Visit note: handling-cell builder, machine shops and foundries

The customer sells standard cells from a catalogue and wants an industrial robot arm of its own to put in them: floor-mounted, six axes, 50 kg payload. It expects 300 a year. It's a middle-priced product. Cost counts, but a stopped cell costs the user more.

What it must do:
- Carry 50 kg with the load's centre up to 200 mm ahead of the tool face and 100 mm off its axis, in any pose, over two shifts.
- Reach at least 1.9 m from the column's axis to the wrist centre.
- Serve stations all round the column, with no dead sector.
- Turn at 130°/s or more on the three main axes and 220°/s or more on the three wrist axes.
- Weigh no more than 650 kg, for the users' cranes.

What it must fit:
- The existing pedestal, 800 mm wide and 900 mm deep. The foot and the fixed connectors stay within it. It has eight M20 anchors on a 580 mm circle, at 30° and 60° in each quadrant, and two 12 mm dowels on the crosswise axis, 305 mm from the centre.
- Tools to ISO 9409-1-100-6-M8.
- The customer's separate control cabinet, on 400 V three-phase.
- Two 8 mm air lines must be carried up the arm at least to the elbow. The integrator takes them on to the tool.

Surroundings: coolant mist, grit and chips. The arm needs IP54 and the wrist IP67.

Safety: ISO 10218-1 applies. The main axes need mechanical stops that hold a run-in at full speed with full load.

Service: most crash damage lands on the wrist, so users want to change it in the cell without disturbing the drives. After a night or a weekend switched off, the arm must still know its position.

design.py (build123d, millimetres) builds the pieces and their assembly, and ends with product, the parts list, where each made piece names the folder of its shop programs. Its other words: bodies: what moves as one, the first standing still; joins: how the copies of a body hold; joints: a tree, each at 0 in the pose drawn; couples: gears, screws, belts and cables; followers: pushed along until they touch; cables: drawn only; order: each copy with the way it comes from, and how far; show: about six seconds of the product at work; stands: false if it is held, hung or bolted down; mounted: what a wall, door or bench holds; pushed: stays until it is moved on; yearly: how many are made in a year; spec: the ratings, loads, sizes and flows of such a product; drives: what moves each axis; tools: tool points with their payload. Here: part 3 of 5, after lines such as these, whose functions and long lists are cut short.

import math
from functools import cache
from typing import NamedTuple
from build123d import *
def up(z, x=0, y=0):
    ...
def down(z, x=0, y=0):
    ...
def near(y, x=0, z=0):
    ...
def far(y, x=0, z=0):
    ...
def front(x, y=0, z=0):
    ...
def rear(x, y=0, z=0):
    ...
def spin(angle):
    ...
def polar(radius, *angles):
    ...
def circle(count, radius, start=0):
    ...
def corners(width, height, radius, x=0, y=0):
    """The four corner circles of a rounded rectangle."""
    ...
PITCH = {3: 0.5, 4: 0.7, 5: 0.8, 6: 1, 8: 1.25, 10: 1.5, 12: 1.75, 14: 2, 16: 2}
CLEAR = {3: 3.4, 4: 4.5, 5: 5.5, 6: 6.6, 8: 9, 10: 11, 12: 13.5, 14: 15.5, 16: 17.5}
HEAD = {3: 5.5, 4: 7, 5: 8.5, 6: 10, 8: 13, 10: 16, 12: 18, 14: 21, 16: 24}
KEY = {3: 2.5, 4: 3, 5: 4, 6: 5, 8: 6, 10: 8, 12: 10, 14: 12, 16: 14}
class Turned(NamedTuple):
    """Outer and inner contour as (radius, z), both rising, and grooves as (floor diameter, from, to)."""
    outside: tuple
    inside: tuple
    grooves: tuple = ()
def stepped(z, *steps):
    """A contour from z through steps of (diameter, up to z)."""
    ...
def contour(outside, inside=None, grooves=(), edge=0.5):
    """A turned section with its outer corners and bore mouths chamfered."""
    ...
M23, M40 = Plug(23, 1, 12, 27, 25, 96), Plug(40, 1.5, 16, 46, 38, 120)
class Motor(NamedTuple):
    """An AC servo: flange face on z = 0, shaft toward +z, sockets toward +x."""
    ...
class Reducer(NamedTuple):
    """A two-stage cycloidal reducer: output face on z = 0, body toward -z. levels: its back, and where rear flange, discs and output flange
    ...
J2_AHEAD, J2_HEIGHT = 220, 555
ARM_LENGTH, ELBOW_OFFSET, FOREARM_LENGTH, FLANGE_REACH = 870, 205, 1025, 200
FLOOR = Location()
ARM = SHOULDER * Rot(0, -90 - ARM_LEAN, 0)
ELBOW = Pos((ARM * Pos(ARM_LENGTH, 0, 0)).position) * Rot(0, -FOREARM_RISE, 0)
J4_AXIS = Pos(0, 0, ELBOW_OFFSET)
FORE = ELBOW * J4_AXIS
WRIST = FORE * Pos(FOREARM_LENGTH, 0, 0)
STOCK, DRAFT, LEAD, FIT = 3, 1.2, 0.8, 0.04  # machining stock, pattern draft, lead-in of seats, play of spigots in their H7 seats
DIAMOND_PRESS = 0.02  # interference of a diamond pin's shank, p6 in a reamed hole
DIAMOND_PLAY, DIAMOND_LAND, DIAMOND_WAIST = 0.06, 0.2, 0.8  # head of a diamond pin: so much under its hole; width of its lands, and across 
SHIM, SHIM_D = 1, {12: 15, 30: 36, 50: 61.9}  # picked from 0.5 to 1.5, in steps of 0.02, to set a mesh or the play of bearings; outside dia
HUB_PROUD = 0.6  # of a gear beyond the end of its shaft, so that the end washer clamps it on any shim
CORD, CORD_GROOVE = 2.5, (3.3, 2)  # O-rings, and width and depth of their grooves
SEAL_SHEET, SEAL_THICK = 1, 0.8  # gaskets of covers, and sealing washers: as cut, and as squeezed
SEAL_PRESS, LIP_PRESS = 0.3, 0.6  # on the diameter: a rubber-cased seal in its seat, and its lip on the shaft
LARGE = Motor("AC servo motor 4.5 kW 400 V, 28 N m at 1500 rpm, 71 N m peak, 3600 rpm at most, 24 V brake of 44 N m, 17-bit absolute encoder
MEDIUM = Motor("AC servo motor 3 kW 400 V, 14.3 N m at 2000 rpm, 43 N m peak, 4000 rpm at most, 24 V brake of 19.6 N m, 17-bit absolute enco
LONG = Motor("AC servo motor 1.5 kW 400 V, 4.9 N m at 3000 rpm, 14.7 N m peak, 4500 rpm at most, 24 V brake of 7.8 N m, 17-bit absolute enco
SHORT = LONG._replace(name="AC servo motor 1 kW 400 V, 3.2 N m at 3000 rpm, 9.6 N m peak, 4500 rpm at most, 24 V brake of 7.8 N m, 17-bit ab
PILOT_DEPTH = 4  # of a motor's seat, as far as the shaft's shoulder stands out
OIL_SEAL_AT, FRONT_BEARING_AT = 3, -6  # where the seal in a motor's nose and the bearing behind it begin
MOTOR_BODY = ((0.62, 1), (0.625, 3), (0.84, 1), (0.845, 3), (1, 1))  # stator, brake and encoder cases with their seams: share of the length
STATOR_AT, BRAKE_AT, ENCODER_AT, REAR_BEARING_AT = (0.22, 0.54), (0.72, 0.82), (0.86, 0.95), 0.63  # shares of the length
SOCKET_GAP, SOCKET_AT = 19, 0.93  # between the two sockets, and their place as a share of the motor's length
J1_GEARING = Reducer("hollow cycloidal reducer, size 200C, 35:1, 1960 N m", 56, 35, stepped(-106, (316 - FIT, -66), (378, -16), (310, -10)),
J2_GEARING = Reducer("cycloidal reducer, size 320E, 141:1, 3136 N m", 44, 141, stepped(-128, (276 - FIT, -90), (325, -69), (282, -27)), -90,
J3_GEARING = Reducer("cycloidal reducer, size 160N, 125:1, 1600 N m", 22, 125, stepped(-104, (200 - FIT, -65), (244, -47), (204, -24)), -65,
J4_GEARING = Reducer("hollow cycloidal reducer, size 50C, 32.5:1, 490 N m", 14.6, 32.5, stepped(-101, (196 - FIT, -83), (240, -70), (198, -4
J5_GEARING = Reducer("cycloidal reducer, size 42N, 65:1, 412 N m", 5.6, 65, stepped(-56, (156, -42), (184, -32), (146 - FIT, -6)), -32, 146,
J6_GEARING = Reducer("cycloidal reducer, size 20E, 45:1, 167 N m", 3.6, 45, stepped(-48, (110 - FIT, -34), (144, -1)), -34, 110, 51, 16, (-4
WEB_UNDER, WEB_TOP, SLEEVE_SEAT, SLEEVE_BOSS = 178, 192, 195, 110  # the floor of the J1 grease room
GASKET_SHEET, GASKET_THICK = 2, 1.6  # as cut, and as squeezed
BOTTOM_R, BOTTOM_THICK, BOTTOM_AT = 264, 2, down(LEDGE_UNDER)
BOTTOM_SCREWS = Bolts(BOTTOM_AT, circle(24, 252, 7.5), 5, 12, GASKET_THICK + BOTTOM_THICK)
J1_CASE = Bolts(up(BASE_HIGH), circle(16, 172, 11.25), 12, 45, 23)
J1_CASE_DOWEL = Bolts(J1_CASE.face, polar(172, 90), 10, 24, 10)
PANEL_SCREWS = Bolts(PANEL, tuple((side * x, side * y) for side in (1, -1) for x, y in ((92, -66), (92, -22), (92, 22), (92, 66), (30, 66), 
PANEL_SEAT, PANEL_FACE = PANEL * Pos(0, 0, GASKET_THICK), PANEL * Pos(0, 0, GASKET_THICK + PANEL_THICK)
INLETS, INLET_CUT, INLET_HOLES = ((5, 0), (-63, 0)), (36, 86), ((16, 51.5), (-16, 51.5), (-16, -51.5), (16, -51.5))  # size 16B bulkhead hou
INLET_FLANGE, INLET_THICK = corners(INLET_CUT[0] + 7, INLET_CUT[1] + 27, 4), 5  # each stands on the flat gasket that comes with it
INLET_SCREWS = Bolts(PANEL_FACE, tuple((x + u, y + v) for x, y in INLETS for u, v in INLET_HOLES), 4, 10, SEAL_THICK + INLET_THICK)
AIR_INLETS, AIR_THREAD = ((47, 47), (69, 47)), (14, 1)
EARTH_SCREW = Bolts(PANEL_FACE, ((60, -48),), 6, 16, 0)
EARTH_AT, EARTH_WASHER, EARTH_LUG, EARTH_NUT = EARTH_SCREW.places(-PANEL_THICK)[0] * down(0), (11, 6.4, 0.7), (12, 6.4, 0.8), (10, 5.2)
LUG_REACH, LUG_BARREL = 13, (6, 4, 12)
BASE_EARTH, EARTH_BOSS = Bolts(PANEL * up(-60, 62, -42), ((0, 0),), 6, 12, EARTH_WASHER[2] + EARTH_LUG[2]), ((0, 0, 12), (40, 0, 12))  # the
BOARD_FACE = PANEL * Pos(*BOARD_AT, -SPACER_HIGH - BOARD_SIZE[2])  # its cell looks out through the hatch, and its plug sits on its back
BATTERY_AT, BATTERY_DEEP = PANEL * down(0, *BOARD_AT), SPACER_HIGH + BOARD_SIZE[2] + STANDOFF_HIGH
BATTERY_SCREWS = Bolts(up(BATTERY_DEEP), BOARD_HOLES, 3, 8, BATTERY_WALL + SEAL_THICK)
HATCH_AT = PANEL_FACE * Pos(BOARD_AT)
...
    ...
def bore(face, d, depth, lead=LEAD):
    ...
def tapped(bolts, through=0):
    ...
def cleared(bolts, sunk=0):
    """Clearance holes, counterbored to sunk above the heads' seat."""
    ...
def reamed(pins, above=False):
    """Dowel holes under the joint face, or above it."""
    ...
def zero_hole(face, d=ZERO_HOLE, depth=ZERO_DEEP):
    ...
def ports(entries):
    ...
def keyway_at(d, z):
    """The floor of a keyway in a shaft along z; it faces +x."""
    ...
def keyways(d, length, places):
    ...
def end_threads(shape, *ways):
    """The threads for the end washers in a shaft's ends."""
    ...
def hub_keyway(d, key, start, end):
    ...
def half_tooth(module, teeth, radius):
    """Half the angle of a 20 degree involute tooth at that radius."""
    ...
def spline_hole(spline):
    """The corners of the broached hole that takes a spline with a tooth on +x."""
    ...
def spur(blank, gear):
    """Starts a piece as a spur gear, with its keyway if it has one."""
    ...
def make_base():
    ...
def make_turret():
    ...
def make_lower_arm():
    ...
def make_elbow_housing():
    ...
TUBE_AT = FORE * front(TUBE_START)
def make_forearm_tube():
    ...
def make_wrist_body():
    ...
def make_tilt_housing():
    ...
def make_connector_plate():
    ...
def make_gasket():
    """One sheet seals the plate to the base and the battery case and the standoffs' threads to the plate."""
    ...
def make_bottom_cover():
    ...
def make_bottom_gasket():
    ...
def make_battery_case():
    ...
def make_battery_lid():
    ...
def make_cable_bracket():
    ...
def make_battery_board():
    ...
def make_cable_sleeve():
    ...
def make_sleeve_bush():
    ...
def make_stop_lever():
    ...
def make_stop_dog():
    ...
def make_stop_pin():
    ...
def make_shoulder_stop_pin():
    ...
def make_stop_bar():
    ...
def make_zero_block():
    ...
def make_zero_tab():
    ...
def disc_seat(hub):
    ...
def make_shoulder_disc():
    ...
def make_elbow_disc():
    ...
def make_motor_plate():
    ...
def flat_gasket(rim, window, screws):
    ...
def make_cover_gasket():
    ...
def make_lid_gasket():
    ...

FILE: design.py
def make_cable_guide():
    bend = 2 * GUIDE_THICK
    with BuildPart() as guide:
        with BuildSketch():
            add(outline(((0, 0, GUIDE_R), (bend + 1 - CLAMP_HIGH, GUIDE_WIDE / 2, 0), (bend - CLAMP_HIGH, GUIDE_WIDE / 2, 0), (bend - CLAMP_HIGH, -GUIDE_WIDE / 2, 0), (bend + 1 - CLAMP_HIGH, -GUIDE_WIDE / 2, 0))))
            Circle(GUIDE_EYE / 2, mode=Mode.SUBTRACT)
        extrude(amount=GUIDE_THICK)
        with BuildSketch(Plane.XZ):
            with Locations((bend - CLAMP_HIGH, bend)):
                add(sector(GUIDE_THICK, bend, 180, 270))
            with Locations((-CLAMP_HIGH, bend)):
                Rectangle(GUIDE_THICK, GUIDE_FOOT - bend, align=Align.MIN)
        extrude(amount=GUIDE_WIDE / 2, both=True)
        cleared(GUIDE_SCREWS.within(GUIDE_AT))
    return guide.part


def make_forearm_adapter():
    with BuildPart() as adapter:
        turn(ADAPTER)
        cleared(J4_OUT._replace(grip=ADAPTER_LONG))
        reamed(J4_DOWEL, above=True)
        reamed(ROOT_DOWEL)
        cut(slab(TAB_AT, TAB_SLOT, 5))
        tapped(TAB_SCREW)
        ports(ADAPTER_PORTS)
    return adapter.part


def make_bearing_sleeve():
    with BuildPart() as sleeve:
        turn(BEARING_SLEEVE)
        cleared(SLEEVE_SCREWS, sunk=CHEEK_OUT - HEAD_HALF)
    return sleeve.part


def make_bearing_spacer():
    with BuildPart() as spacer_:
        turn(BEARING_SPACER)
    return spacer_.part


def make_round_cover():
    with BuildPart() as cover:
        turn(COVER)
        cleared(COVER_SCREWS.within(COVER_AT), sunk=8)
    return cover.part


def make_gear_cover():
    with BuildPart() as cover:
        extrude(outline(GEAR_COVER), amount=GEAR_COVER_HIGH)
        chamfer(cover.faces().sort_by(Axis.Z)[-1].edges(), GEAR_COVER_EDGE)
        extrude(outline(GEAR_COVER_ROOM), amount=GEAR_COVER_HIGH - GEAR_COVER_SKIN, mode=Mode.SUBTRACT)
        cleared(GEAR_COVER_SCREWS.within(GEAR_COVER_AT), sunk=GEAR_COVER_HIGH)
        ports(GEAR_COVER_PORTS)
    return cover.part


def make_tool_flange():
    with BuildPart() as flange:
        turn(TOOL_FLANGE)
        cleared(FLANGE_SCREWS, sunk=FLANGE_THICK)
        tapped(TOOL_THREADS, through=FLANGE_THICK)
        reamed(TOOL_PIN)
        reamed(J6_DOWEL, above=True)
        zero_hole(up(FLANGE_THICK, *J6_ZERO), WRIST_ZERO_HOLE, FLANGE_THICK)
    return flange.part


# ---------------------------------------------------------------- gears and shafts
def make_j1_gear():
    with BuildPart() as gear:
        spur(J1_GEAR_BLANK, J1_GEAR)
        cleared(J1_GEAR_SCREWS, sunk=J1_GEAR.end)
    return gear.part


def make_j4_gear():
    with BuildPart() as gear:
        spur(J4_GEAR_BLANK, J4_GEAR)
        cleared(J4_GEAR_SCREWS, sunk=J4_GEAR.end)
    return gear.part


def plain_gear(blank, teeth):
    with BuildPart() as gear:
        spur(blank, teeth)
    return gear.part


def make_j1_pinion():
    return plain_gear(J1_PINION_BLANK, J1_PINION)


def make_j4_pinion():
    return plain_gear(J4_PINION_BLANK, J4_PINION)


def make_j5_pinion():
    return plain_gear(J5_PINION_BLANK, J5_PINION)


def make_j6_pinion():
    return plain_gear(J6_PINION_BLANK, J6_PINION)


def make_j5_gear():
    return plain_gear(J5_GEAR_BLANK, J5_GEAR)


def make_j6_gear():
    return plain_gear(J6_GEAR_BLANK, J6_GEAR)


def make_wrist_gear():
    return plain_gear(WRIST_GEAR_BLANK, WRIST_GEAR)


def make_idler():
    return plain_gear(IDLER_BLANK, IDLER)


def make_idler_axle():
    with BuildPart() as axle:
        turn(IDLER_AXLE)
    return axle.part


def make_j5_tube():
    with BuildPart() as tube:
        spur(J5_TUBE, J5_TUBE_TEETH)
        cut(rod(FLOOR, *TUBE_RING_GROOVE))
        keyways(TUBE_SEAT, LONG_KEY, (J5_KEY,))
    return tube.part


def make_j5_stub():
    with BuildPart() as stub:
        spur(J5_STUB, J5_STUB_TEETH)
        keyways(TUBE_SEAT, SHORT_KEY, (STUB_KEY,))
    return stub.part


def make_j6_shaft():
    with BuildPart() as shaft:
        spur(J6_SHAFT, J6_SHAFT_TEETH)
        keyways(SHAFT_SEAT, SHORT_KEY, (J6_KEY,))
        tapped(*end_threads(J6_SHAFT, 1))
    return shaft.part


def make_j6_stub():
    with BuildPart() as stub:
        spur(J6_STUB, J6_STUB_TEETH)
        keyways(SHAFT_SEAT, SHORT_KEY, CROSS_KEYS[:1])
        tapped(*end_threads(J6_STUB, -1))
    return stub.part


def coupling(shape, spline, set_screw):
    start, end = shape.outside[0][1], shape.outside[-1][1]
    with BuildPart() as sleeve:
        turn(shape)
        with BuildSketch(Plane.XY.offset(start)):
            Polygon(*spline_hole(spline), align=None)
        extrude(amount=end - start, mode=Mode.SUBTRACT)
        cut(rod(set_screw.face, set_screw.size, -set_screw.length - 1, 1))
    return sleeve.part


def make_j5_coupling():
    return coupling(J5_COUPLING, J5_SPLINE, J5_SET_SCREW)


def make_j6_coupling():
    return coupling(J6_COUPLING, J6_SPLINE, J6_SET_SCREW)


def make_cross_shaft():
    with BuildPart() as shaft:
        turn(CROSS_SHAFT)
        keyways(SHAFT_SEAT, SHORT_KEY, CROSS_KEYS)
        for end in end_threads(CROSS_SHAFT, -1, 1):
            tapped(end)
    return shaft.part


# ---------------------------------------------------------------- bought: servo motors
def ring(inner, outer, start, end, edge=0):
    shape = contour(stepped(start, (outer, end)), stepped(start, (inner, end)), edge=edge) if edge else Turned(stepped(start, (outer, end)), stepped(start, (inner, end)))
    return revolved(FLOOR, (*shape.outside, *shape.inside[::-1]))


def ring_groove(bore_, z, way):
    """The groove for an O-ring of that bore, in the face at z; the metal lies toward way."""
    width, depth = CORD_GROOVE
    cut(ring(bore_ + CORD - width, bore_ + CORD + width, *sorted((z, z + way * depth))))


def threaded(*patterns):
    """Tapped holes of a bought unit."""
    cut(*(rod(place, bolts.size, -bolts.thread, 0) for bolts in patterns for place in bolts.places()))


def sockets(m):
    """Where the power and the encoder socket stand on a motor."""
    back = min(SOCKET_AT * m.length, m.length - m.plugs[0].socket / 2 - 1)
    return [front(m.side / 2 - 1, side * (SOCKET_GAP + plug.socket) / 2, -back) for side, plug in zip((-1, 1), m.plugs)]


@cache
def make_motor_housing(m):
    flute, (shaft, seat, width) = HEAD[m.bolt] / 2 + 2.5, m.bearing
    room, rear_bearing = round(0.84 * m.side), -REAR_BEARING_AT * m.length
    with BuildPart() as housing:
        extrude(outline(corners(m.side, m.side, flute)), amount=-m.flange)
        for start, (end, inset) in zip((m.flange / m.length, *(end for end, _ in MOTOR_BODY)), MOTOR_BODY):
            with BuildSketch(Plane.XY.offset(-start * m.length)):
                Rectangle(m.side - 2 * inset, m.side - 2 * inset)
                with Locations(*circle(4, m.bolt_circle / 2 + math.sqrt(2) * (30 - flute), 45)):
                    RectangleRounded(60 + inset, 60 + inset, flute, mode=Mode.SUBTRACT)
            extrude(amount=(start - end) * m.length)
        add([rod(FLOOR, m.pilot - FIT, 0, PILOT_DEPTH - 0.5), *(rod(place, plug.socket, -1, plug.socket_high) for place, plug in zip(sockets(m), m.plugs))])
        inside = stepped(6 - m.length, (room, rear_bearing - width - 4), (shaft + 4, rear_bearing - width), (seat, rear_bearing), (room, FRONT_BEARING_AT - width - 2), (seat, FRONT_BEARING_AT), (shaft + 4, OIL_SEAL_AT - m.oil_seal[2]), (m.oil_seal[1], PILOT_DEPTH))
        cut(revolved(FLOOR, ((0, inside[0][1]), *inside, (0, PILOT_DEPTH))))
        cut(*(rod(up(0, x, y), CLEAR[m.bolt], -m.flange, 0) for x, y in circle(4, m.bolt_circle / 2, 45)))
        ring_groove(m.o_ring, 0, -1)
    return housing.part


@cache
def make_motor_stator(m):
    start, end = (-share * m.length for share in STATOR_AT[::-1])
    with BuildPart() as stator:
        add(ring(m.side / 2, round(0.84 * m.side), start, end))
        add(ring(0.54 * m.side, 0.78 * m.side, start - 0.06 * m.length, end + 0.06 * m.length, edge=3))  # end windings
    return stator.part


@cache
def make_motor_rotor(m):
    shaft, _, width = m.bearing
    start, end = (-share * m.length for share in STATOR_AT[::-1])
    with BuildPart() as rotor:
        steps = ((12, -BRAKE_AT[1] * m.length), (shaft - 0.06, -REAR_BEARING_AT * m.length + 0.1), (shaft + 6, start), (m.side / 2 - 1.5, end), (shaft + 6, FRONT_BEARING_AT - width - 0.1), (shaft - 0.06, PILOT_DEPTH), (m.shaft, m.reach))
        turn(contour(stepped(-ENCODER_AT[1] * m.length, *steps)))
        add(slab(front(m.shaft / 2 - 2, 0, (m.reach + PILOT_DEPTH) / 2) * spin(90), (((m.reach - m.key[0]) / 2 - 4, 0, m.key[0] / 2), (4 - (m.reach - m.key[0]) / 2, 0, m.key[0] / 2)), m.key[1] + 1.7))
        cut(rod(up(m.reach), m.end_thread, -3 * m.end_thread, 0))
    return rotor.part


def motor_bearings(m):
    return [Pos(0, 0, z - m.bearing[2]) for z in (FRONT_BEARING_AT, -REAR_BEARING_AT * m.length)]


def motor_seal(m):
    return up(OIL_SEAL_AT - m.oil_seal[2]) * make_lip_seal(*m.oil_seal)


@cache
def make_sealed_bearing(bore_, outside, width):
    """A bearing inside a bought unit, as one piece"""
    third = (outside - bore_) / 3
    with BuildPart() as bearing:
        add(ring(bore_, outside, 0, width))
        cut(*(ring(bore_ + third, outside - third, z, z + 0.1 * width) for z in (0, 0.9 * width)))
    return bearing.part


@cache
def make_motor_brake(m):
    start, end = (-share * m.length for share in BRAKE_AT[::-1])
    with BuildPart() as brake:
        add(ring(m.bearing[0] + 1, round(0.84 * m.side), start, end))
        cut(ring(0.66 * m.side, m.side, start + 4, start + 8))  # the friction disc, between armature and plate
    return brake.part


@cache
def make_motor_encoder(m):
    with BuildPart() as encoder:
        add(ring(12.1, 56, 6 - m.length, -ENCODER_AT[0] * m.length, edge=1))
    return encoder.part


@cache
def make_motor_plug(p):
    """Its nut goes over the socket on z = 0, its cable leaves toward +x."""
    r, nut = p.d / 2, p.socket_high + 1
    with BuildPart() as plug:
        add(revolved(FLOOR, ((0, 1), (r, 1), (r, nut), (r - 2, nut), (r - 2, p.high + r - 3, 4), (0, p.high + r - 3))))
        add(revolved(front(0, 0, p.high), ((0, 0), *stepped(0, (p.d - 7, r + 6.5), (p.d, 46), (p.d - 3, 50), (p.d - 1, p.long - r - 6.5), (p.d - 7, p.long - r)), (0, p.long - r))))
        cut(rod(FLOOR, p.socket, 0, p.socket_high))
    return plug.part


# ---------------------------------------------------------------- bought: cycloidal reducers
def pin_ring(r):
    """Circle and radius of the pins."""
    return (r.race + r.radius + 1) / 2, round(1.2 * r.radius / r.pins, 1)


def posts(r, grow=0):
    return [sector(r.bore / 2 + 0.2 * r.span - grow, r.race - 0.12 * r.span + grow, a - 20 - grow, a + 20 + grow) for a in (0, 120, 240)]


def cranks(r):
    return [Pos(x, y) for x, y in circle(3, r.crank_circle, 60)]


def discs(r):
    return [Pos(r.throw, 0, r.levels[2]), Pos(-r.throw, 0, (r.levels[2] + r.levels[3]) / 2 + 1)]


def main_bearings(r):
    return [Pos(0, 0, r.levels[2] - r.race_width), Pos(0, 0, r.levels[3])]


def make_main_bearing(r):
    return make_sealed_bearing(2 * r.race, 2 * r.radius + 2, r.race_width)


def input_bearings(r):
    return [Pos(0, 0, r.levels[2] - r.bearing[2]), Pos(0, 0, r.levels[3])]


@cache
def make_open_bearing(bore_, outside, width):
    """A ball bearing without shields, so that grease passes, as one piece"""
    section, track = (outside - bore_) / 2, (outside + bore_) / 4
    with BuildPart() as bearing:
        add([ring(bore_, bore_ + 0.6 * section, 0, width), ring(outside - 0.6 * section, outside, 0, width)])
        with Locations(*((x, y, width / 2) for x, y in circle(round(5 * track / section), track))):
            Sphere(0.3 * section)
    return bearing.part


def make_reducer_case(r, at, bolts, dowel, pocket=0, taps=(), lug=None, holes=(), grease=()):
    """at: its place; bolts: those through its flange, in pockets of that width if any; taps: its threads for a cover; holes: for the zero pin."""
    bolts = bolts.within(at)
    (track, pin), way = pin_ring(r), bolts.face.z_axis.direction.Z
    with BuildPart() as case:
        turn(contour(r.case, stepped(r.case[0][1], (2 * r.radius + 2, r.levels[2]), (2 * track, r.levels[3]), (2 * r.radius + 2, r.case[-1][1])), edge=LEAD))
        add([rod(up(0, x, y), 2 * pin, r.levels[2] + 1, r.levels[3] - 1) for x, y in circle(r.pins, track)])
        if lug:
            add(lug)
        cut(*(rod(place, CLEAR[bolts.size], 0, bolts.grip) for place in bolts.places()))
        reamed(dowel.within(at), above=True)
        for face, d, depth in holes:
            zero_hole(at.inverse() * face, d, depth)
        if grease:
            ports(grease)
            cut(*(rod(face, PORT_WAY, -2 * depth, 0) for face, depth in grease))
        if pocket:
            cut(*(slab(bolts.face * Pos(0, 0, bolts.grip), ((x, y, pocket / 2), (1.3 * x, 1.3 * y, pocket / 2)), 50) for x, y in bolts.points))
        if taps:
            threaded(*taps)
            ring_groove(COVER_RING, r.case[0][1], 1)
        ring_groove(r.o_ring, r.seat, way)
    return case.part


def make_reducer_carrier(r, pilot=None, taps=(), pins=None, through=None):
    """pilot: diameter and height of its spigot, or of its recess if negative."""
    _, rear, middle, ahead = r.levels
    with BuildPart() as carrier:
        turn(Turned(stepped(rear, (2 * r.radius, middle - r.race_width - 0.05), (2 * r.race - 0.06, middle)), stepped(rear, (r.bore, middle))))
        extrude([post.moved(up(middle)) for post in posts(r)], amount=ahead - middle)
        turn(contour(stepped(ahead, (2 * r.race - 0.06, ahead + r.race_width + 0.05), (2 * r.radius, 0)), stepped(ahead, (r.bore, 0))))
        if pilot and pilot[1] > 0:
            add(ring(pilot[0] - 12, pilot[0] - FIT, -1, pilot[1], edge=0.5))
        elif pilot:
            bore(FLOOR, pilot[0], -pilot[1], 0.5)
        cut(*(rod(place, round(0.3 * r.span), rear, ahead + 6) for place in cranks(r)))
        if r.bearing:
            inner, outer, width = r.bearing
            cut(rod(FLOOR, outer, middle - width, ahead + width), rod(FLOOR, outer - round((outer - inner) / 4), rear, 0))
        if taps:
            threaded(*taps)
        if pins:
            reamed(pins)
        if through:
            cut(*(rod(place, CLEAR[through.size], 0, through.grip) for place in through.places()))
        if pilot and r.seal < pilot[0]:
            cut(ring(r.seal, pilot[0], J1_RING_AT - CORD_GROOVE[0] / 2, J1_RING_AT + CORD_GROOVE[0] / 2))
        else:
            ring_groove(r.seal, 0, -1)
    return carrier.part


@cache
def make_crankshaft(r):
    back, rear, middle, ahead = r.levels
    with BuildPart() as crank:
        add(rod(FLOOR, round(0.3 * r.span), back, ahead + 6))
        add(rod(FLOOR, 2 * r.crank_circle - r.bore - 2.6, back + 0.5, rear - 1))  # its spur gear
        add([rod(place, round(0.45 * r.span), 0, (ahead - middle) / 2 - 1) for place in discs(r)])
    return crank.part

@cache
def make_cycloid_disc(r):
    track, pin = pin_ring(r)
    tip = track - pin - r.throw - 0.2
    with BuildPart() as disc:
        with BuildSketch():
            with BuildLine():
                lobes = 2 * (r.pins - 1)
                for k in range(lobes):
                    a, b, c = (360 * (k + share) / lobes for share in (0, 0.5, 1))
                    ThreePointArc(*polar(tip - r.throw, a), *polar(tip - 2 * r.throw * (k % 2), b), *polar(tip - r.throw, c))
            make_face()
            Circle(r.bore / 2 + r.throw + 2, mode=Mode.SUBTRACT)
            add(posts(r, 2 * r.throw + 1), mode=Mode.SUBTRACT)
            with Locations(*cranks(r)):
                Circle(round(0.45 * r.span) / 2, mode=Mode.SUBTRACT)
        extrude(amount=(r.levels[3] - r.levels[2]) / 2 - 1)
    return disc.part


def sun_steps(r, top):
    """An input shaft from its sun gear through its two bearings."""
    (_, rear, middle, ahead), journal = r.levels, r.bearing[0] - 0.06
    return (r.bore + 2, rear - 0.1), (journal, middle + 0.1), (r.bore + 2, ahead - 0.1), (journal, top)


def make_j1_input():
    r, seat = J1_GEARING, J1_GEAR_SEAT - TURRET_UNDER
    with BuildPart() as sleeve:
        turn(contour(stepped(r.levels[0], *sun_steps(r, 1), (152, seat), (J1_GEAR.bore - FIT, seat + 14)), stepped(r.levels[0], (86, seat + 14))))
        threaded(J1_GEAR_SCREWS._replace(face=up(seat)))
    return sleeve.part


def make_j4_input():
    r, seat, (_, outside, width) = J4_GEARING, J4_GEAR_SEAT - J4_OUTPUT, BEARINGS["6806"]
    end = FOREARM_LENGTH - J5_REAR - J4_OUTPUT
    with BuildPart() as sleeve:
        turn(contour(stepped(end, (J4_GEAR.bore - FIT, seat), (90, seat + 10), (56, r.levels[0]), *sun_steps(r, -8)), stepped(end, (outside, end + width + FLOAT), (39, -8))))
        threaded(J4_GEAR_SCREWS._replace(face=down(seat)))
    return sleeve.part


def make_keyed_input(r, m, motor_face, seal, screw):
    """The input of J2 or J3: a sleeve on the motor's shaft, held by a centre screw."""
    start, shaft_end = motor_face + PILOT_DEPTH, motor_face + m.reach
    with BuildPart() as sleeve:
        turn(contour(stepped(start, (seal[0], r.levels[0]), (r.bore + 2, r.levels[1] - 0.5), (r.bore - 2, shaft_end + screw.grip)), stepped(start, (m.shaft, shaft_end + 0.5), (CLEAR[screw.size], shaft_end + screw.grip))))
        hub_keyway(m.shaft, m.key, start, shaft_end)
    return sleeve.part


J5_INPUT = contour(stepped(J5_GEARING.levels[0], *sun_steps(J5_GEARING, HEAD_HALF - INPUT_SHOULDER), (SHAFT_SEAT, HEAD_HALF - INPUT_MITRE[3] - HUB_PROUD)), edge=0.3)
J6_APEX = SIDE_SHAFT_X - J6_AT.position.X
J6_INPUT = contour(stepped(J6_APEX + SHAFT_TIP, (SHAFT_SEAT, J6_APEX + SMALL_SHOULDER), (SHAFT_SHOULDER, J6_GEARING.levels[0]), *sun_steps(J6_GEARING, -6)), edge=0.3)


def make_j5_input():
    with BuildPart() as shaft:
        turn(J5_INPUT)
        keyways(SHAFT_SEAT, SHORT_KEY, (HEAD_HALF - INPUT_KEY,))
        threaded(*end_threads(J5_INPUT, 1))
    return shaft.part


def make_j6_input():
    with BuildPart() as shaft:
        turn(J6_INPUT)
        keyways(SHAFT_SEAT, SHORT_KEY, (J6_APEX + CROSS_KEYS[0],))
        threaded(*end_threads(J6_INPUT, -1))
    return shaft.part


# ---------------------------------------------------------------- bought: gears, bearings, seals and fittings
@cache
def make_mitre_gear(sizes, bore_):
    """A straight mitre gear: its cone's apex is the origin, a tooth stands on +x."""
    module, teeth, width, ahead, back, hub = sizes
    pitch = module * teeth / 2
    cone, virtual = pitch * math.sqrt(2), teeth * math.sqrt(2)
    toe = 1 - width / cone

    def on_back_cone(height, across=0):
        return Vector(pitch + height / math.sqrt(2), across, pitch - height / math.sqrt(2))

    flank = [(cone + h * module, math.radians(180 / virtual - half_tooth(module, virtual, cone + h * module))) for h in (-1.25, -0.5, 0.3, 1.15)]
    gap = [on_back_cone(r * math.cos(a) - cone, side * r * math.sin(a)) for side in (1, -1) for r, a in flank[::side]]
    heel = [1.1 * p for p in gap]
    tooth_gap = Solid(Shell([Face(Wire.make_polygon(rim)) for rim in (heel, *(((0, 0, 0), heel[k - 1], heel[k]) for k in range(len(heel))))]))
    tip = on_back_cone(module)
    with BuildPart() as gear:
        add(revolved(FLOOR, ((bore_ / 2, ahead), (2 * toe * pitch - ahead, ahead), (toe * tip.X, toe * tip.Z), (tip.X, tip.Z), (pitch - 2 * module, pitch + 2 * module), (hub / 2, pitch + 2 * module), (hub / 2, back), (bore_ / 2, back))))
        cut(*(tooth_gap.moved(spin(360 * (k + 0.5) / teeth)) for k in range(teeth)))
        hub_keyway(bore_, WRIST_GEAR.key, ahead, back)
    return gear.part


def ball_track(name, play=0):
    bore_, outside, width = BEARINGS[name]
    return Solid.make_torus((bore_ + outside) / 4, 0.15 * (outside - bore_) + play, Plane.XY.offset(width / 2))


@cache
def make_inner_ring(name):
    bore_, outside, width = BEARINGS[name]
    with BuildPart() as inner:
        add(ring(bore_, bore_ + 0.32 * (outside - bore_), 0, width))
        cut(ball_track(name, 0.05))
    return inner.part


@cache
def make_outer_ring(name):
    bore_, outside, width = BEARINGS[name]
    with BuildPart() as outer:
        add(ring(bore_ + 0.32 * (outside - bore_) + 0.2, outside, 0.3, width - 0.3))  # shields
        add([ring(outside - 0.3 * (outside - bore_), outside, 0, width), ball_track(name)])
    return outer.part


@cache
def make_lip_seal(d, outside, width):
    """Its air side lies on z = 0."""
    r, room = (d - LIP_PRESS) / 2, (outside + SEAL_PRESS - d + LIP_PRESS) / 2
    case = ((0.93, 0), (1, 0.1), (1, 0.9), (0.93, 1), (0.76, 1), (0.72, 0.95), (0.72, 0.28))
    lip = ((0.3, 0.28), (0.25, 0.42), (0.4, 0.6), (0.4, 0.88), (0.3, 0.95), (0.23, 0.95), (0, 0.72), (0.2, 0.28), (0.22, 0))
    with BuildPart() as seal:
        add(revolved(FLOOR, (*((r + a * room, b * width) for a, b in case), *((r + a * width, b * width) for a, b in lip))))
    return seal.part


@cache
def make_o_ring(bore_, cord=CORD):
    with BuildPart() as o_ring:
        Torus((bore_ + cord) / 2, cord / 2)
    return o_ring.part


def make_plate_o_ring():
    """As it lies in its groove."""
    path = outline(PLATE_RING).outer_wire()
    with BuildPart() as o_ring:
        with BuildSketch(Plane(path @ 0, z_dir=path % 0)):
            Circle(CORD / 2)
        sweep(path=path)
    return o_ring.part


@cache
def make_shaft_circlip(d):
    groove, thick, lug, width = CLIP[d]
    with BuildPart() as clip:
        with BuildSketch():
            with Locations((0, 0.2 * width)):
                Circle(groove / 2 + 0.8 * width)
            with Locations((0, -0.3 * groove)):
                Rectangle(3 * lug, groove, align=(Align.CENTER, Align.MAX))
            Circle(groove / 2 + lug, mode=Mode.INTERSECT)
            Circle(groove / 2, mode=Mode.SUBTRACT)
            Rectangle(lug, 2 * groove, align=(Align.CENTER, Align.MAX), mode=Mode.SUBTRACT)
            with Locations((-lug, -groove / 2 - lug / 5), (lug, -groove / 2 - lug / 5)):
                Circle(lug / 5, mode=Mode.SUBTRACT)
        extrude(amount=thick)
    return clip.part


@cache
def make_snap_ring(inside, outside, thick):
    with BuildPart() as snap_ring:
        extrude(sector(inside / 2, outside / 2, 10, 350), amount=thick)
    return snap_ring.part


def make_wave_washer():
    """Three waves, at its working height."""
    inside, outside, thick = WAVE_WASHER
    wave = (WAVE_HIGH - thick) / 2
    rims = [Edge.make_spline([(*polar(d / 2, a)[0], wave + wave * math.cos(math.radians(3 * a))) for a in range(0, 360, 10)], periodic=True) for d in (inside, outside)]
    with BuildPart() as washer:
        extrude(Face.make_surface_from_curves(*rims), amount=thick, dir=(0, 0, 1))
    return washer.part


@cache
def make_bore_circlip():
    _, groove, thick = BORE_CLIP
    with BuildPart() as clip:
        with BuildSketch():
            Circle(groove / 2)
            with Locations((0, -1.1)):
                Circle(groove / 2 - 4.4, mode=Mode.SUBTRACT)
            with Locations((0, 4.3 - groove / 2)):
                Rectangle(18, 6)
            Rectangle(8, groove, align=(Align.CENTER, Align.MAX), mode=Mode.SUBTRACT)
        extrude(amount=thick)
    return clip.part


@cache
def make_key(length):
    with BuildPart() as key:
        with BuildSketch():
            Rectangle(length, KEY_WIDE)
        extrude(amount=KEY_WIDE)
    return key.part


@cache
def make_shim(bore_, outside, thick):
    with BuildPart() as shim:
        add(ring(bore_, outside, -thick, 0))
    return shim.part


def hexagon(face, across, height):
    with BuildSketch() as section:
        RegularPolygon(across / 2, 6, major_radius=False)
    return Solid.extrude(section.face(), (0, 0, height)).moved(face)


@cache
def make_cap_screw(size, length, washer=0):
    """washer: the diameter of a captive one, whose underside is then the origin."""
    r, head, tip, seat = size / 2, HEAD[size] / 2, 0.5 * PITCH[size], WASHER_THICK if washer else 0
    with BuildPart() as screw:
        add(revolved(up(seat), ((0, -length), (r - tip, -length), (r, tip - length), (r, 0), (head, 0), (head, 0.9 * size), (head - 0.1 * size, size), (0, size))))
        if washer:
            add(rod(FLOOR, washer, 0, seat))
        cut(hexagon(down(seat + size), KEY[size], 0.55 * size))
    return screw.part


@cache
def make_countersunk_screw(size, length):
    r, tip = size / 2, 0.5 * PITCH[size]
    with BuildPart() as screw:
        add(revolved(FLOOR, ((0, -length), (r - tip, -length), (r, tip - length), (r, -0.62 * size), (1.12 * size, 0), (0, 0))))
        cut(hexagon(down(0), KEY[size] - 1, 0.44 * size))
    return screw.part


def make_set_screw(size, length):
    r, tip = size / 2, 0.12 * size
    with BuildPart() as screw:
        add(revolved(FLOOR, ((0, -length), (r - tip, -length), (r, tip - length), (r, 0), (0, 0))))
        cut(hexagon(down(0), size / 2, 0.39 * length))
    return screw.part


@cache
def make_end_washer(size):
    d, thick = END_WASHERS[size]
    with BuildPart() as washer:
        add(revolved(FLOOR, ((CLEAR[size] / 2, 0), (d / 2, 0), (d / 2, thick), (1.12 * size, thick), (CLEAR[size] / 2, thick + CLEAR[size] / 2 - 1.12 * size))))
    return washer.part


@cache
def make_dowel(size, length):
    with BuildPart() as dowel:
        turn(contour(stepped(0, (size, length)), edge=0.1 * size))
    return dowel.part


@cache
def make_diamond_pin(size, length, head):
    """A round shank, and a head that bears on two lands toward y and is relieved along x."""
    r, tip, shank, lead, land = (size + DIAMOND_PRESS) / 2, (size - DIAMOND_PLAY) / 2, length - head, 0.1 * size, DIAMOND_LAND * size / 2
    with BuildPart() as pin:
        add(revolved(FLOOR, ((0, 0), (r - lead, 0), (r, lead), (r, shank), (tip, shank), (tip, length - lead), (tip - lead, length), (0, length))))
        with BuildSketch(Plane.XY.offset(shank)):
            Circle(size)
            Polygon(*((side * x, side * y) for side in (1, -1) for x, y in ((land, -tip), (DIAMOND_WAIST * r, 0), (land, tip))), align=None, mode=Mode.SUBTRACT)
        extrude(amount=head, mode=Mode.SUBTRACT)
    return pin.part


def make_shoulder_screw():
    d, high = PIVOT_HEAD
    with BuildPart() as screw:
        turn(contour(stepped(-PIVOT.length, (PIVOT.size, -PIVOT_NECK[1]), (PIVOT_NECK[0], 0), (PIVOT_D, PIVOT_LONG), (d, PIVOT_LONG + high))))
        cut(hexagon(down(PIVOT_LONG + high), 10, 8.8))
    return screw.part


@cache
def make_grease_plug():
    with BuildPart() as plug:
        turn(contour(stepped(-8, (PORT_THREAD[0], 0)), edge=0.6))
        cut(hexagon(down(0), 5, 4))
    return plug.part


@cache
def make_buffer(bore_, outside):
    with BuildPart() as buffer:
        add(ring(bore_, outside, -BUFFER_LONG, 0, edge=1))
    return buffer.part


def clamp_half(ears):
    """The half of a conduit clamp that lies above its middle, with ears so high."""
    with BuildPart() as half:
        with BuildSketch(Plane.YZ):
            Circle(CLAMP_D / 2)
            RectangleRounded(2 * CAP_SCREWS.points[0][1] + 14, 2 * ears, 3)
            split(bisect_by=Plane.XZ, keep=Keep.BOTTOM)
        extrude(amount=CLAMP_WIDE / 2, both=True)
    return half.part


@cache
def make_clamp_base():
    with BuildPart() as base:
        add(clamp_half(14).moved(down(CLAMP_HIGH)))
        add(revolved(FLOOR, ((0, 0), (CLAMP_FOOT / 2, 0), (CLAMP_FOOT / 2, 6, 2), (CLAMP_WIDE / 2 - 1, 9), (CLAMP_WIDE / 2 - 1, 20), (0, 20))))
        cut(rod(front(0, 0, CLAMP_HIGH), CLAMP_BORE, -CLAMP_WIDE, CLAMP_WIDE))
        cleared(ARM_CLAMPS._replace(face=FLOOR, points=((0, 0),)), sunk=20)
        threaded(CAP_SCREWS)
    return base.part


@cache
def make_clamp_cap():
    with BuildPart() as cap:
        add(clamp_half(CAP_SCREWS.grip).moved(up(CLAMP_HIGH)))
        cut(rod(front(0, 0, CLAMP_HIGH), CLAMP_BORE, -CLAMP_WIDE, CLAMP_WIDE))
        cleared(CAP_SCREWS, sunk=20)
    return cap.part


@cache
def make_end_cap():
    with BuildPart() as cap:
        turn(contour(stepped(-8, (CORE_HOLE_D + SEAL_PRESS, 0)), stepped(-8, (CORE_HOLE_D - 6, -2), (0, 0))))
    return cap.part


@cache
def make_inlet():
    """A size 16B bulkhead housing with its insert and the pegs for the locking lever."""
    width, height = INLET_CUT
    with BuildPart() as inlet:
        extrude(outline(INLET_FLANGE), amount=INLET_THICK)
        extrude(outline(corners(width + 7, height + 7, 5)), amount=29)
        extrude(outline(corners(width - 2, height - 9, 2)), amount=-16 - SEAL_THICK)
        add(rod(front(0, 0, 17), 6, -width / 2 - 7, width / 2 + 7))
        cut(slab(up(20), corners(width, height, 3), 9))
        add([rod(up(20, x, y), 2.5, 0, 8) for x in (-9, -3, 3, 9) for y in range(-32, 33, 8)])
        cut(*(rod(up(0, x, y), CLEAR[INLET_SCREWS.size], 0, INLET_THICK) for x, y in INLET_HOLES))
    return inlet.part


@cache
def make_inlet_gasket():
    return flat_gasket(INLET_FLANGE, corners(*INLET_CUT, 2), INLET_SCREWS._replace(points=INLET_HOLES))


@cache
def make_air_union():
    with BuildPart() as union:
        turn(contour(stepped(-22, (AIR_THREAD[0] - 1.5, -10), (AIR_THREAD[0], 14)), stepped(-22, (8, 14))))
        add(hexagon(FLOOR, 17, 5) - rod(FLOOR, 10, 0, 5))
    return union.part


@cache
def make_standoff(height, size=3):
    across, stud = STANDOFFS[size]
    with BuildPart() as standoff:
        add([hexagon(FLOOR, across, height), rod(FLOOR, size, -stud, 0)])
        cut(rod(up(height), size, -stud, 0))
    return standoff.part


@cache
def make_sealing_washer():
    with BuildPart() as washer:
        add(ring(BATTERY_SCREWS.size, 7, 0, SEAL_SHEET))
    return washer.part


def make_grommet(hole, bore_, wall, lip=1.5):
    """The wall that it sits in stands on z = 0."""
    with BuildPart() as grommet:
        turn(contour(stepped(-lip, (hole + 2 * lip, 0), (hole, wall), (hole + 2 * lip, wall + lip)), stepped(-lip, (bore_, wall + lip)), edge=0.3))
    return grommet.part


def make_cable_clamp(hole, wall, leads):
    """A split rubber insert that grips each lead and hose; the wall whose hole squeezes it stands on z = 0."""
    start, lip = (wall - INSERT_HIGH) / 2, hole + 2 * INSERT_LIP
    with BuildPart() as clamp:
        turn(contour(stepped(start, (lip, 0), (hole + INSERT_GRIP, wall), (lip, start + INSERT_HIGH)), edge=0.3))
        cut(*(rod(up(start, *at), d, 0, INSERT_HIGH) for d, at in leads))
    return clamp.part


def make_earth_washer():
    outside, hole, thick = EARTH_WASHER
    with BuildPart() as washer:
        with BuildSketch():
            Circle(outside / 2)
            Circle(hole / 2, mode=Mode.SUBTRACT)
            with PolarLocations(outside / 2, 8):
                Rectangle(2.4, 1.8, mode=Mode.SUBTRACT)
        extrude(amount=thick)
    return washer.part


def make_earth_lug():
    (outside, hole, thick), (barrel, wire, high) = EARTH_LUG, LUG_BARREL
    with BuildPart() as lug:
        extrude(outline(((0, 0, outside / 2), (-LUG_REACH, 0, barrel / 2 + 0.5))), amount=thick)
        add(rod(up(0, -LUG_REACH), barrel, 0, high))
        cut(rod(FLOOR, hole, 0, thick), rod(up(0, -LUG_REACH), wire, 3, high))
    return lug.part


def make_earth_nut():
    with BuildPart() as nut:
        add(hexagon(FLOOR, *EARTH_NUT))
        cut(rod(FLOOR, EARTH_SCREW.size, 0, EARTH_NUT[1]))
    return nut.part


# ---------------------------------------------------------------- where everything stands
class Drive(NamedTuple):
    """One axis: its motor and reducer with the places of their parts, and the bodies that carry housing, case and carrier."""

    motor: Motor
    housing: Location
    rotor: Location
    gearing: Reducer
    case: Location
    carrier: Location
    bodies: tuple

    def plugs(self, power=90, encoder=90):
        return [self.housing * place * spin(angle) for place, angle in zip(sockets(self.motor), (power, encoder))]


def half_pitch(teeth):
    return spin(180 / teeth)


FLIP, IN_GROOVE = down(0), CORD_GROOVE[1] - CORD / 2
J1_MOTOR, J2_MOTOR, J3_MOTOR = down(J1_PAD_TOP, *J1_MOTOR_XY), near(RING_BACK, J2_AHEAD, J2_HEIGHT), ELBOW * near(J3_MOTOR_Y)
J4_MOTOR, J5_MOTOR, J6_MOTOR = (FORE * front(PLATE_FACE - PLATE_THICK, -x, y) for x, y in MOTOR_SEATS)
J2_AT, J2_CARRIER, J4_AT = near(J2_OUTPUT, J2_AHEAD, J2_HEIGHT), J2_HUB.face * spin(60), J4_AXIS * front(J4_OUTPUT)
J1 = Drive(LARGE, J1_MOTOR * spin(180), J1_MOTOR * spin(180 - J1_MOTOR_ANGLE) * half_pitch(J1_PINION.teeth), J1_GEARING, J1_AT, J1_AT, ("turret", "base", "turret"))
J2 = Drive(LARGE, J2_MOTOR * spin(-90), J2_MOTOR, J2_GEARING, J2_AT, ARM * J2_CARRIER, ("turret", "turret", "lower arm"))
J3 = Drive(MEDIUM, J3_MOTOR * spin(-90), J3_MOTOR, J3_GEARING, ELBOW * near(J3_OUTPUT), ARM * J3_HUB.face, ("elbow", "elbow", "lower arm"))
J4 = Drive(LONG, J4_MOTOR * spin(180), J4_MOTOR * half_pitch(J4_PINION.teeth), J4_GEARING, ELBOW * J4_AT, ELBOW * J4_AT, ("elbow", "elbow", "forearm"))
J5 = Drive(LONG, J5_MOTOR, J5_MOTOR * half_pitch(J5_PINION.teeth), J5_GEARING, WRIST * J5_AT, WRIST * J5_AT, ("elbow", "wrist", "forearm"))
J6 = Drive(SHORT, J6_MOTOR * spin(-90), J6_MOTOR * half_pitch(J6_PINION.teeth), J6_GEARING, WRIST * J6_AT, WRIST * J6_AT, ("elbow", "wrist", "flange"))
DRIVES = {"J1": J1, "J2": J2, "J3": J3, "J4": J4, "J5": J5, "J6": J6}
PLUGS = {"J1": J1.plugs(), "J2": J2.plugs(165, 125), "J3": J3.plugs(135, 135), "J4": J4.plugs(73, 73), "J5": J5.plugs(), "J6": J6.plugs()}
PLUGGED = {size: [(axis, place) for axis, pair in PLUGS.items() for k, place in enumerate(pair) if DRIVES[axis].motor.plugs[k] == size] for size in (M40, M23)}

J1_GEAR_AT, J4_GEAR_AT = up(J1_GEAR_SEAT) * spin(J1_MOTOR_ANGLE), FORE * rear(J4_GEAR_SEAT) * spin(-90)
SHAFTS, J5_MITRE_AT, J6_MITRE_AT = WRIST * rear(0), WRIST * near(0) * half_pitch(INPUT_MITRE[1]), WRIST * front(SIDE_SHAFT_X)
SLEEVES = [WRIST * far(0, x) for x in (0, SIDE_SHAFT_X)]
CROSS, SIDE_SHAFT = (sleeve * half_pitch(SMALL_MITRE[1]) for sleeve in SLEEVES)
IDLER_AXIS = WRIST * far(0, IDLER_X)
SMALL_MITRES = (SHAFTS, CROSS, SIDE_SHAFT, J6_MITRE_AT)
KEYS = [frame * keyway_at(SHAFT_SEAT, z) for frame, z in (*((f, CROSS_KEYS[0]) for f in SMALL_MITRES), (J5_MITRE_AT, INPUT_KEY), (SHAFTS, J6_KEY), (CROSS, CROSS_KEYS[1]), (SIDE_SHAFT, CROSS_KEYS[1]))]
HUB_ENDS = [*(f * down(SMALL_MITRE[3]) for f in SMALL_MITRES), J5_MITRE_AT * down(INPUT_MITRE[3]), SHAFTS * up(J6_GEAR_END), *(f * up(WRIST_GEAR_AT + WRIST_GEAR.end) for f in (CROSS, SIDE_SHAFT))]
SHIMS = [*(f * up(SMALL_SHOULDER) for f in SMALL_MITRES), J5_MITRE_AT * up(INPUT_SHOULDER), SHAFTS * down(J6_REAR), *(f * down(CHEEK_OUT) for f in (CROSS, SIDE_SHAFT))]
TUBE_SHIMS = [SHAFTS * up(LARGE_SHOULDER), SHAFTS * up(LARGE_MITRE[3]), SHAFTS * down(J5_REAR)]
TWELVES = ("J6 shaft", "cross shaft", "side shaft", "J6 input", "J5 input", "J6 shaft", "cross shaft", "side shaft")  # what carries each of these keys, end washers and shims
MITRE_BEARING, SHAFT_BEARING = SHAFTS * up(SMALL_SHOULDER), SHAFTS * up(J6_REAR_AT)
NOSE_BEARINGS, TUBE_BEARINGS = ([SHAFTS * up(z) for z in pair] for pair in ((STUB_NOSE_AT, TUBE_NOSE_AT), (STUB_BEARING_AT, WEB_BEARING_AT)))
SLEEVE_BEARINGS = [sleeve * up(z) for sleeve in SLEEVES for z in (BEARING_SLEEVE.inside[0][1], CHEEK_OUT - BEARINGS["6001"][2])]
FRONT_BEARING, REAR_BEARING = SHAFTS * up(LARGE_SHOULDER), SHAFTS * up(J5_REAR - BEARINGS["6806"][2])
MAIN_BUFFERS, BUFFERS = [LEVER_AT * LEVER_POST, ARM * J2_POST], [ARM * top for top in J3_POSTS]
PILLARS = [PANEL_SEAT * down(0, x, y) for x, y in PILLAR_TAPS.points]
INSERT_AT = BRACKET_AT * spin(-86)  # turned so that the leads come to the sleeve untwisted
CLAMPS = [TURRET_CLAMP.places()[0] * spin(90), *(ARM * place for place in ARM_CLAMPS.places()), ELBOW * ELBOW_CLAMP.places()[0] * spin(15)]
PORTED = (
    ("base", FLOOR, BASE_PORTS), ("turret", FLOOR, TURRET_PORTS), ("lower arm", ARM, ARM_PORTS), ("elbow", ELBOW, ELBOW_PORTS), ("forearm", J4.carrier, ADAPTER_PORTS), ("forearm", WRIST, WRIST_PORTS),
    ("wrist", WRIST, NOSE_PORTS), ("wrist", J5.case, J5_PORTS), ("wrist", J6.case, J6_PORTS), ("wrist", WRIST * GEAR_COVER_AT, GEAR_COVER_PORTS),
)  # fmt: skip
PORTS = [(body, entries, frame * face) for body, frame, entries in PORTED for face, _ in entries]
PINION_ENDS = {"J1": (J1_PINION, 35), "J4": (J4_PINION, 50), "J5": (J5_PINION, 25), "J6": (J6_PINION, 25)}  # and the length of each centre screw

# ISO 4762, 12.9, set with threadlocker, which also seals the threads that go through; in and on aluminium they are tightened as 8.8
SCREWS = {  # the body that they belong to, their pattern, and its frames
    "Plate screw": ("base", PANEL_SCREWS, FLOOR),
    "Bottom screw": ("base", BOTTOM_SCREWS, FLOOR),
    "Inlet screw": ("base", INLET_SCREWS, FLOOR),
    "Earth screw": ("base", EARTH_SCREW, FLOOR),
    "Base earth screw": ("base", BASE_EARTH, FLOOR),
    "Battery case screw": ("base", BATTERY_SCREWS, BATTERY_AT),
    "Lid screw": ("base", LID_SCREWS, FLOOR),
    "Bracket screw": ("base", BRACKET_SCREWS, FLOOR),
    "J1 case screw": ("base", J1_CASE, FLOOR),
    "J1 gear screw": ("J1 input", J1_GEAR_SCREWS, J1_GEAR_AT),
    "Turret screw": ("turret", J1_OUT, FLOOR),
    "Dog screw": ("turret", DOG_SCREWS, J1_AT),
    "Dog bolt": ("turret", DOG_BOLT, J1_AT),
    "J1 motor screw": ("turret", J1_MOTOR_SCREWS, FLOOR),
    "J2 case screw": ("turret", J2_CASE, FLOOR),
    "J2 motor screw": ("turret", J2_MOTOR_SCREWS, FLOOR),
    "Stop bar screw": ("turret", BAR_SCREWS, FLOOR),
    "Zero block screw": ("turret", ZERO_SCREWS, FLOOR),
    "Turret clamp screw": ("turret", TURRET_CLAMP, FLOOR),
    "Turret cap screw": ("turret", CAP_SCREWS, CLAMPS[0]),
    "J2 input screw": ("J2 rotor", J2_INPUT_SCREW, J2.rotor),
    "Inner shoulder screw": ("lower arm", J2_INNER, ARM),
    "Outer shoulder screw": ("lower arm", J2_OUTER, ARM),
    "Shoulder blanking screw": ("lower arm", J2_JACKS, ARM),
    "Inner elbow screw": ("lower arm", J3_INNER, ARM),
    "Outer elbow screw": ("lower arm", J3_OUTER, ARM),
    "Elbow blanking screw": ("lower arm", J3_JACKS, ARM),
    "Arm clamp screw": ("lower arm", ARM_CLAMPS, ARM),
    "Arm cap screw": ("lower arm", CAP_SCREWS, *CLAMPS[1:3]),
    "J3 input screw": ("J3 rotor", J3_INPUT_SCREW, J3.rotor),
    "J3 case screw": ("elbow", J3_CASE, ELBOW),
    "J3 motor screw": ("elbow", J3_MOTOR_SCREWS, ELBOW),
    "J4 case screw": ("elbow", J4_CASE, ELBOW),
    "Motor plate screw": ("elbow", PLATE_SCREWS, ELBOW),
    "Wrist motor screw": ("elbow", WRIST_MOTOR_SCREWS, ELBOW),
    "Guide screw": ("elbow", GUIDE_SCREWS, ELBOW),
    "Elbow clamp screw": ("elbow", ELBOW_CLAMP, ELBOW),
    "Elbow cap screw": ("elbow", CAP_SCREWS, CLAMPS[3]),
    "J4 gear screw": ("J4 input", J4_GEAR_SCREWS, J4_GEAR_AT),
    "Forearm screw": ("forearm", J4_OUT, J4.carrier),
    "Zero tab screw": ("forearm", TAB_SCREW, J4.carrier),
    "Collar screw": ("forearm", COLLAR_SCREWS, WRIST),
    "J5 carrier screw": ("forearm", J5_OUT, WRIST),
    "Cross sleeve screw": ("forearm", SLEEVE_SCREWS, SLEEVES[0]),
    "Side sleeve screw": ("wrist", SLEEVE_SCREWS, SLEEVES[1]),
    "J5 case screw": ("wrist", J5_CASE, WRIST),
    "Round cover screw": ("wrist", COVER_SCREWS, WRIST),
    "Gear cover screw": ("wrist", GEAR_COVER_SCREWS, WRIST),
    "J6 case screw": ("wrist", J6_CASE, WRIST),
    "Flange screw": ("flange", FLANGE_SCREWS, J6.carrier),
}
DOWEL_SEATS = {  # the piece that they are pressed into, its body, their pattern, and its frame
    "J1 case dowel": ("Base", "base", J1_CASE_DOWEL, FLOOR),
    "Turret dowel": ("J1 reducer carrier", "turret", J1_DOWEL, FLOOR),
    "Dog dowel": ("Turret", "turret", DOG_DOWEL, J1_AT),
    "Zero block dowel": ("Turret", "turret", ZERO_DOWELS.single(0), FLOOR),
    "Zero block diamond pin": ("Turret", "turret", ZERO_DOWELS.single(1), FLOOR),
    "J2 case dowel": ("Turret", "turret", J2_CASE_DOWEL, FLOOR),
    "Shoulder dowel": ("J2 reducer carrier", "lower arm", J2_DOWEL, ARM),
    "Elbow dowel": ("J3 reducer carrier", "lower arm", J3_DOWEL, ARM),
    "J3 case dowel": ("Elbow housing", "elbow", J3_CASE_DOWEL, ELBOW),
    "J4 case dowel": ("Elbow housing", "elbow", J4_CASE_DOWEL, ELBOW),
    "Plate dowel": ("Elbow housing", "elbow", PLATE_DOWELS.single(0), ELBOW),
    "Plate diamond pin": ("Elbow housing", "elbow", PLATE_DOWELS.single(1), ELBOW),
    "Adapter dowel": ("J4 reducer carrier", "forearm", J4_DOWEL, J4.carrier),
    "Root dowel": ("Forearm adapter", "forearm", ROOT_DOWEL, J4.carrier),
    "Collar dowel": ("Wrist body", "forearm", COLLAR_DOWEL, WRIST),
    "Wrist dowel": ("J5 reducer carrier", "forearm", J5_DOWEL, J5.carrier),
    "J5 case dowel": ("Tilt housing", "wrist", J5_CASE_DOWEL, WRIST),
    "J6 case dowel": ("Tilt housing", "wrist", J6_CASE_DOWEL, WRIST),
    "Flange dowel": ("J6 reducer carrier", "flange", J6_DOWEL, J6.carrier),
}
DOWELS = {name: entry[1:] for name, entry in DOWEL_SEATS.items()}
# Where a spigot or a round dowel centres a joint, the second fit only clocks it: it is a diamond pin, pressed in with its relief toward that centre
DIAMOND_PINS = {name: entry[1] for name, entry in DOWELS.items() if name not in ("Dog dowel", "Zero block dowel", "Plate dowel")}
FASTENERS = SCREWS | DOWELS
CASE_THREADS = {"J5": (COVER_SCREWS.within(J5_AT),)}
CASE_PORTS = {"J5": J5_PORTS, "J6": J6_PORTS}
CARRIER_THREADS = {
    "J1": (J1_OUT.within(J1_AT),),
    "J2": (J2_INNER.within(J2_CARRIER), J2_OUTER.within(J2_CARRIER)),
    "J3": (J3_INNER.within(J3_HUB.face), J3_OUTER.within(J3_HUB.face)),
    "J4": (J4_OUT,),
    "J6": (FLANGE_SCREWS,),
}


def heads(name):
    _, bolts, *frames = FASTENERS[name]
    return bolts.heads(*frames)


def fitted(name):
    """All screws or dowels of that name, in their places."""
    bolts = FASTENERS[name][1]
    if name in DIAMOND_PINS:
        return [place * up(-bolts.length) * spin(math.degrees(math.atan2(y, x))) * make_diamond_pin(bolts.size, bolts.length, bolts.grip) for place, (x, y) in zip(heads(name), bolts.points)]
    if name in DOWELS:
        return [place * Pos(0, 0, -bolts.length) * make_dowel(bolts.size, bolts.length) for place in heads(name)]
    return [place * make_cap_screw(bolts.size, bolts.length, WASHERS.get(name, 0)) for place in heads(name)]


def washer_seat(axis):
    return DRIVES[axis].rotor * up(PINION_ENDS[axis][0].end)


def centre_screw(axis):
    size = DRIVES[axis].motor.end_thread
    return washer_seat(axis) * up(END_WASHERS[size][1]) * make_countersunk_screw(size, PINION_ENDS[axis][1])


if __name__ == "__main__":
    j1_case = make_reducer_case(J1_GEARING, J1_AT, J1_CASE, J1_CASE_DOWEL, pocket=32)
    j2_case = make_reducer_case(J2_GEARING, J2_AT, J2_CASE, J2_CASE_DOWEL)
    j3_case = make_reducer_case(J3_GEARING, near(J3_OUTPUT), J3_CASE, J3_CASE_DOWEL, holes=[(ELBOW_ZERO * up(J3_CASE.grip), CLEAR[ZERO_HOLE], J3_CASE.grip)])
    j4_case = make_reducer_case(J4_GEARING, J4_AT, J4_CASE, J4_CASE_DOWEL, lug=slab(TAB_AT * Pos(-18, 0, 12), corners(TAB[0] + 6, TAB[1], 2), TAB[2] - 12), holes=[(J4_AT * TAB_ZERO, WRIST_ZERO_HOLE, 2 * ZERO_DEEP)])
    j5_case = make_reducer_case(J5_GEARING, J5_AT, J5_CASE, J5_CASE_DOWEL, taps=CASE_THREADS["J5"], grease=J5_PORTS)
    j6_case = make_reducer_case(J6_GEARING, J6_AT, J6_CASE, J6_CASE_DOWEL, pocket=13, holes=[(J6_AT * Pos(J6_ZERO), WRIST_ZERO_HOLE, ZERO_DEEP)], grease=J6_PORTS)
    j1_carrier = make_reducer_carrier(J1_GEARING, (J1_PILOT, J1_PILOT_HIGH), CARRIER_THREADS["J1"], J1_DOWEL.within(J1_AT))
    j2_carrier = make_reducer_carrier(J2_GEARING, None, CARRIER_THREADS["J2"], J2_DOWEL.within(J2_CARRIER))
    j3_carrier = make_reducer_carrier(J3_GEARING, None, CARRIER_THREADS["J3"], J3_DOWEL.within(J3_HUB.face))
    j4_carrier = make_reducer_carrier(J4_GEARING, (J4_PILOT, -5.5), CARRIER_THREADS["J4"], J4_DOWEL)
    j5_carrier = make_reducer_carrier(J5_GEARING, (J5_PILOT, 4), pins=J5_DOWEL, through=J5_OUT.within(J5_AT))
    j6_carrier = make_reducer_carrier(J6_GEARING, (J6_PILOT, -3.5), CARRIER_THREADS["J6"], J6_DOWEL)
    j2_input = make_keyed_input(J2_GEARING, LARGE, J2_OUTPUT - RING_BACK, J2_SEAL, J2_INPUT_SCREW)
    j3_input = make_keyed_input(J3_GEARING, MEDIUM, J3_OUTPUT - J3_MOTOR_Y, J3_SEAL, J3_INPUT_SCREW)
    bearing_sleeve, bearing_spacer, cross_shaft, wrist_gear = make_bearing_sleeve(), make_bearing_spacer(), make_cross_shaft(), make_wrist_gear()
    assembly = Compound(children=[
        FLOOR * make_base(),  # Base-1
        PANEL_SEAT * up(-GASKET_SHEET) * make_gasket(),  # Gasket-1
        PANEL_SEAT * make_connector_plate(),  # Connector plate-1
        BOTTOM_AT * up(GASKET_THICK - GASKET_SHEET) * make_bottom_gasket(),  # Bottom gasket-1
        BOTTOM_AT * up(GASKET_THICK) * make_bottom_cover(),  # Bottom cover-1
        BOARD_FACE * make_battery_board(),  # Battery board-1
        BATTERY_AT * make_battery_case(),  # Battery case-1
        HATCH_AT * make_lid_gasket(),  # Lid gasket-1
        HATCH_AT * up(SEAL_THICK) * make_battery_lid(),  # Battery lid-1
        BRACKET_AT * make_cable_bracket(),  # Cable bracket-1
        up(SLEEVE_SEAT) * make_cable_sleeve(),  # Cable sleeve-1
        down(WEB_UNDER) * make_sleeve_bush(),  # Sleeve bush-1
        LEVER_AT * make_stop_lever(),  # Stop lever-1
        FLOOR * make_turret(),  # Turret-1
        J1_AT * make_stop_dog(),  # Stop dog-1
        BAR_FACE * make_stop_bar(),  # Stop bar-1
        ZERO_BLOCK_AT * make_zero_block(),  # Zero block-1
        J1_GEAR_AT * make_j1_gear(),  # J1 gear-1
        J1.rotor * make_j1_pinion(),  # J1 pinion-1
        ARM * make_lower_arm(),  # Lower arm-1
        ARM * J2_POST * make_shoulder_stop_pin(),  # Shoulder stop pin-1
        *[place * make_stop_pin() for place in BUFFERS],  # Stop pin
        ARM * disc_seat(J2_HUB) * make_shoulder_disc(),  # Shoulder disc-1
        ARM * disc_seat(J3_HUB) * make_elbow_disc(),  # Elbow disc-1
        ELBOW * make_elbow_housing(),  # Elbow housing-1
        ELBOW * PLATE_AT * make_motor_plate(),  # Motor plate-1
        ELBOW * GUIDE_AT * make_cable_guide(),  # Cable guide-1
        J4_GEAR_AT * make_j4_gear(),  # J4 gear-1
        J4.rotor * make_j4_pinion(),  # J4 pinion-1
        J5.rotor * make_j5_pinion(),  # J5 pinion-1
        J6.rotor * make_j6_pinion(),  # J6 pinion-1
        SHAFTS * up(J5_REAR + SHIM) * make_j5_gear(),  # J5 gear-1
        SHAFTS * up(J6_REAR + SHIM) * make_j6_gear(),  # J6 gear-1
        J4.carrier * make_forearm_adapter(),  # Forearm adapter-1
        J4.carrier * TAB_AT * make_zero_tab(),  # Zero tab-1
        TUBE_AT * make_forearm_tube(),  # Forearm tube-1
        SHAFTS * make_j5_tube(),  # J5 tube-1
        SHAFTS * make_j6_shaft(),  # J6 shaft-1
        SHAFTS * make_j5_coupling(),  # J5 coupling-1
        SHAFTS * make_j6_coupling(),  # J6 coupling-1
        SHAFTS * make_j5_stub(),  # J5 stub-1
        SHAFTS * make_j6_stub(),  # J6 stub-1
        WRIST * make_wrist_body(),  # Wrist body-1
        WRIST * make_tilt_housing(),  # Tilt housing-1
        *[place * bearing_sleeve for place in SLEEVES],  # Bearing sleeve
        *[place * up(HEAD_HALF) * bearing_spacer for place in (CROSS, SIDE_SHAFT)],  # Bearing spacer
        *[place * cross_shaft for place in (CROSS, SIDE_SHAFT)],  # Cross shaft
        *[place * up(WRIST_GEAR_AT) * wrist_gear for place in (CROSS, SIDE_SHAFT)],  # Wrist gear
        IDLER_AXIS * make_idler_axle(),  # Idler axle-1
        IDLER_AXIS * up(WRIST_GEAR_AT + WRIST_GEAR.start) * half_pitch(IDLER.teeth) * half_pitch(-SMALL_MITRE[1]) * make_idler(),  # Idler-1
        WRIST * COVER_AT * make_round_cover(),  # Round cover-1
        WRIST * far(CHEEK_OUT) * make_cover_gasket(),  # Cover gasket-1
        WRIST * GEAR_COVER_AT * make_gear_cover(),  # Gear cover-1
        J6.carrier * make_tool_flange(),  # Tool flange-1
        J1.housing * make_motor_housing(J1.motor),  # J1 motor housing-1
        J1.housing * make_motor_stator(J1.motor),  # J1 stator-1
        J1.rotor * make_motor_rotor(J1.motor),  # J1 rotor-1
        *[J1.housing * place * make_sealed_bearing(*J1.motor.bearing) for place in motor_bearings(J1.motor)],  # J1 motor bearing
        J1.housing * make_motor_brake(J1.motor),  # J1 brake-1
        J1.housing * motor_seal(J1.motor),  # J1 oil seal-1
        J1.housing * make_motor_encoder(J1.motor),  # J1 encoder-1
        J1.housing * up(-IN_GROOVE) * make_o_ring(J1.motor.o_ring),  # J1 motor O-ring-1
        J1.case * j1_case,  # J1 reducer case-1
        J1.carrier * j1_carrier,  # J1 reducer carrier-1
        *[J1.case * place * make_main_bearing(J1_GEARING) for place in main_bearings(J1_GEARING)],  # J1 main bearing
        *[J1.carrier * place * make_cycloid_disc(J1_GEARING) for place in discs(J1_GEARING)],  # J1 cycloid disc
        *[J1.carrier * place * make_crankshaft(J1_GEARING) for place in cranks(J1_GEARING)],  # J1 crankshaft
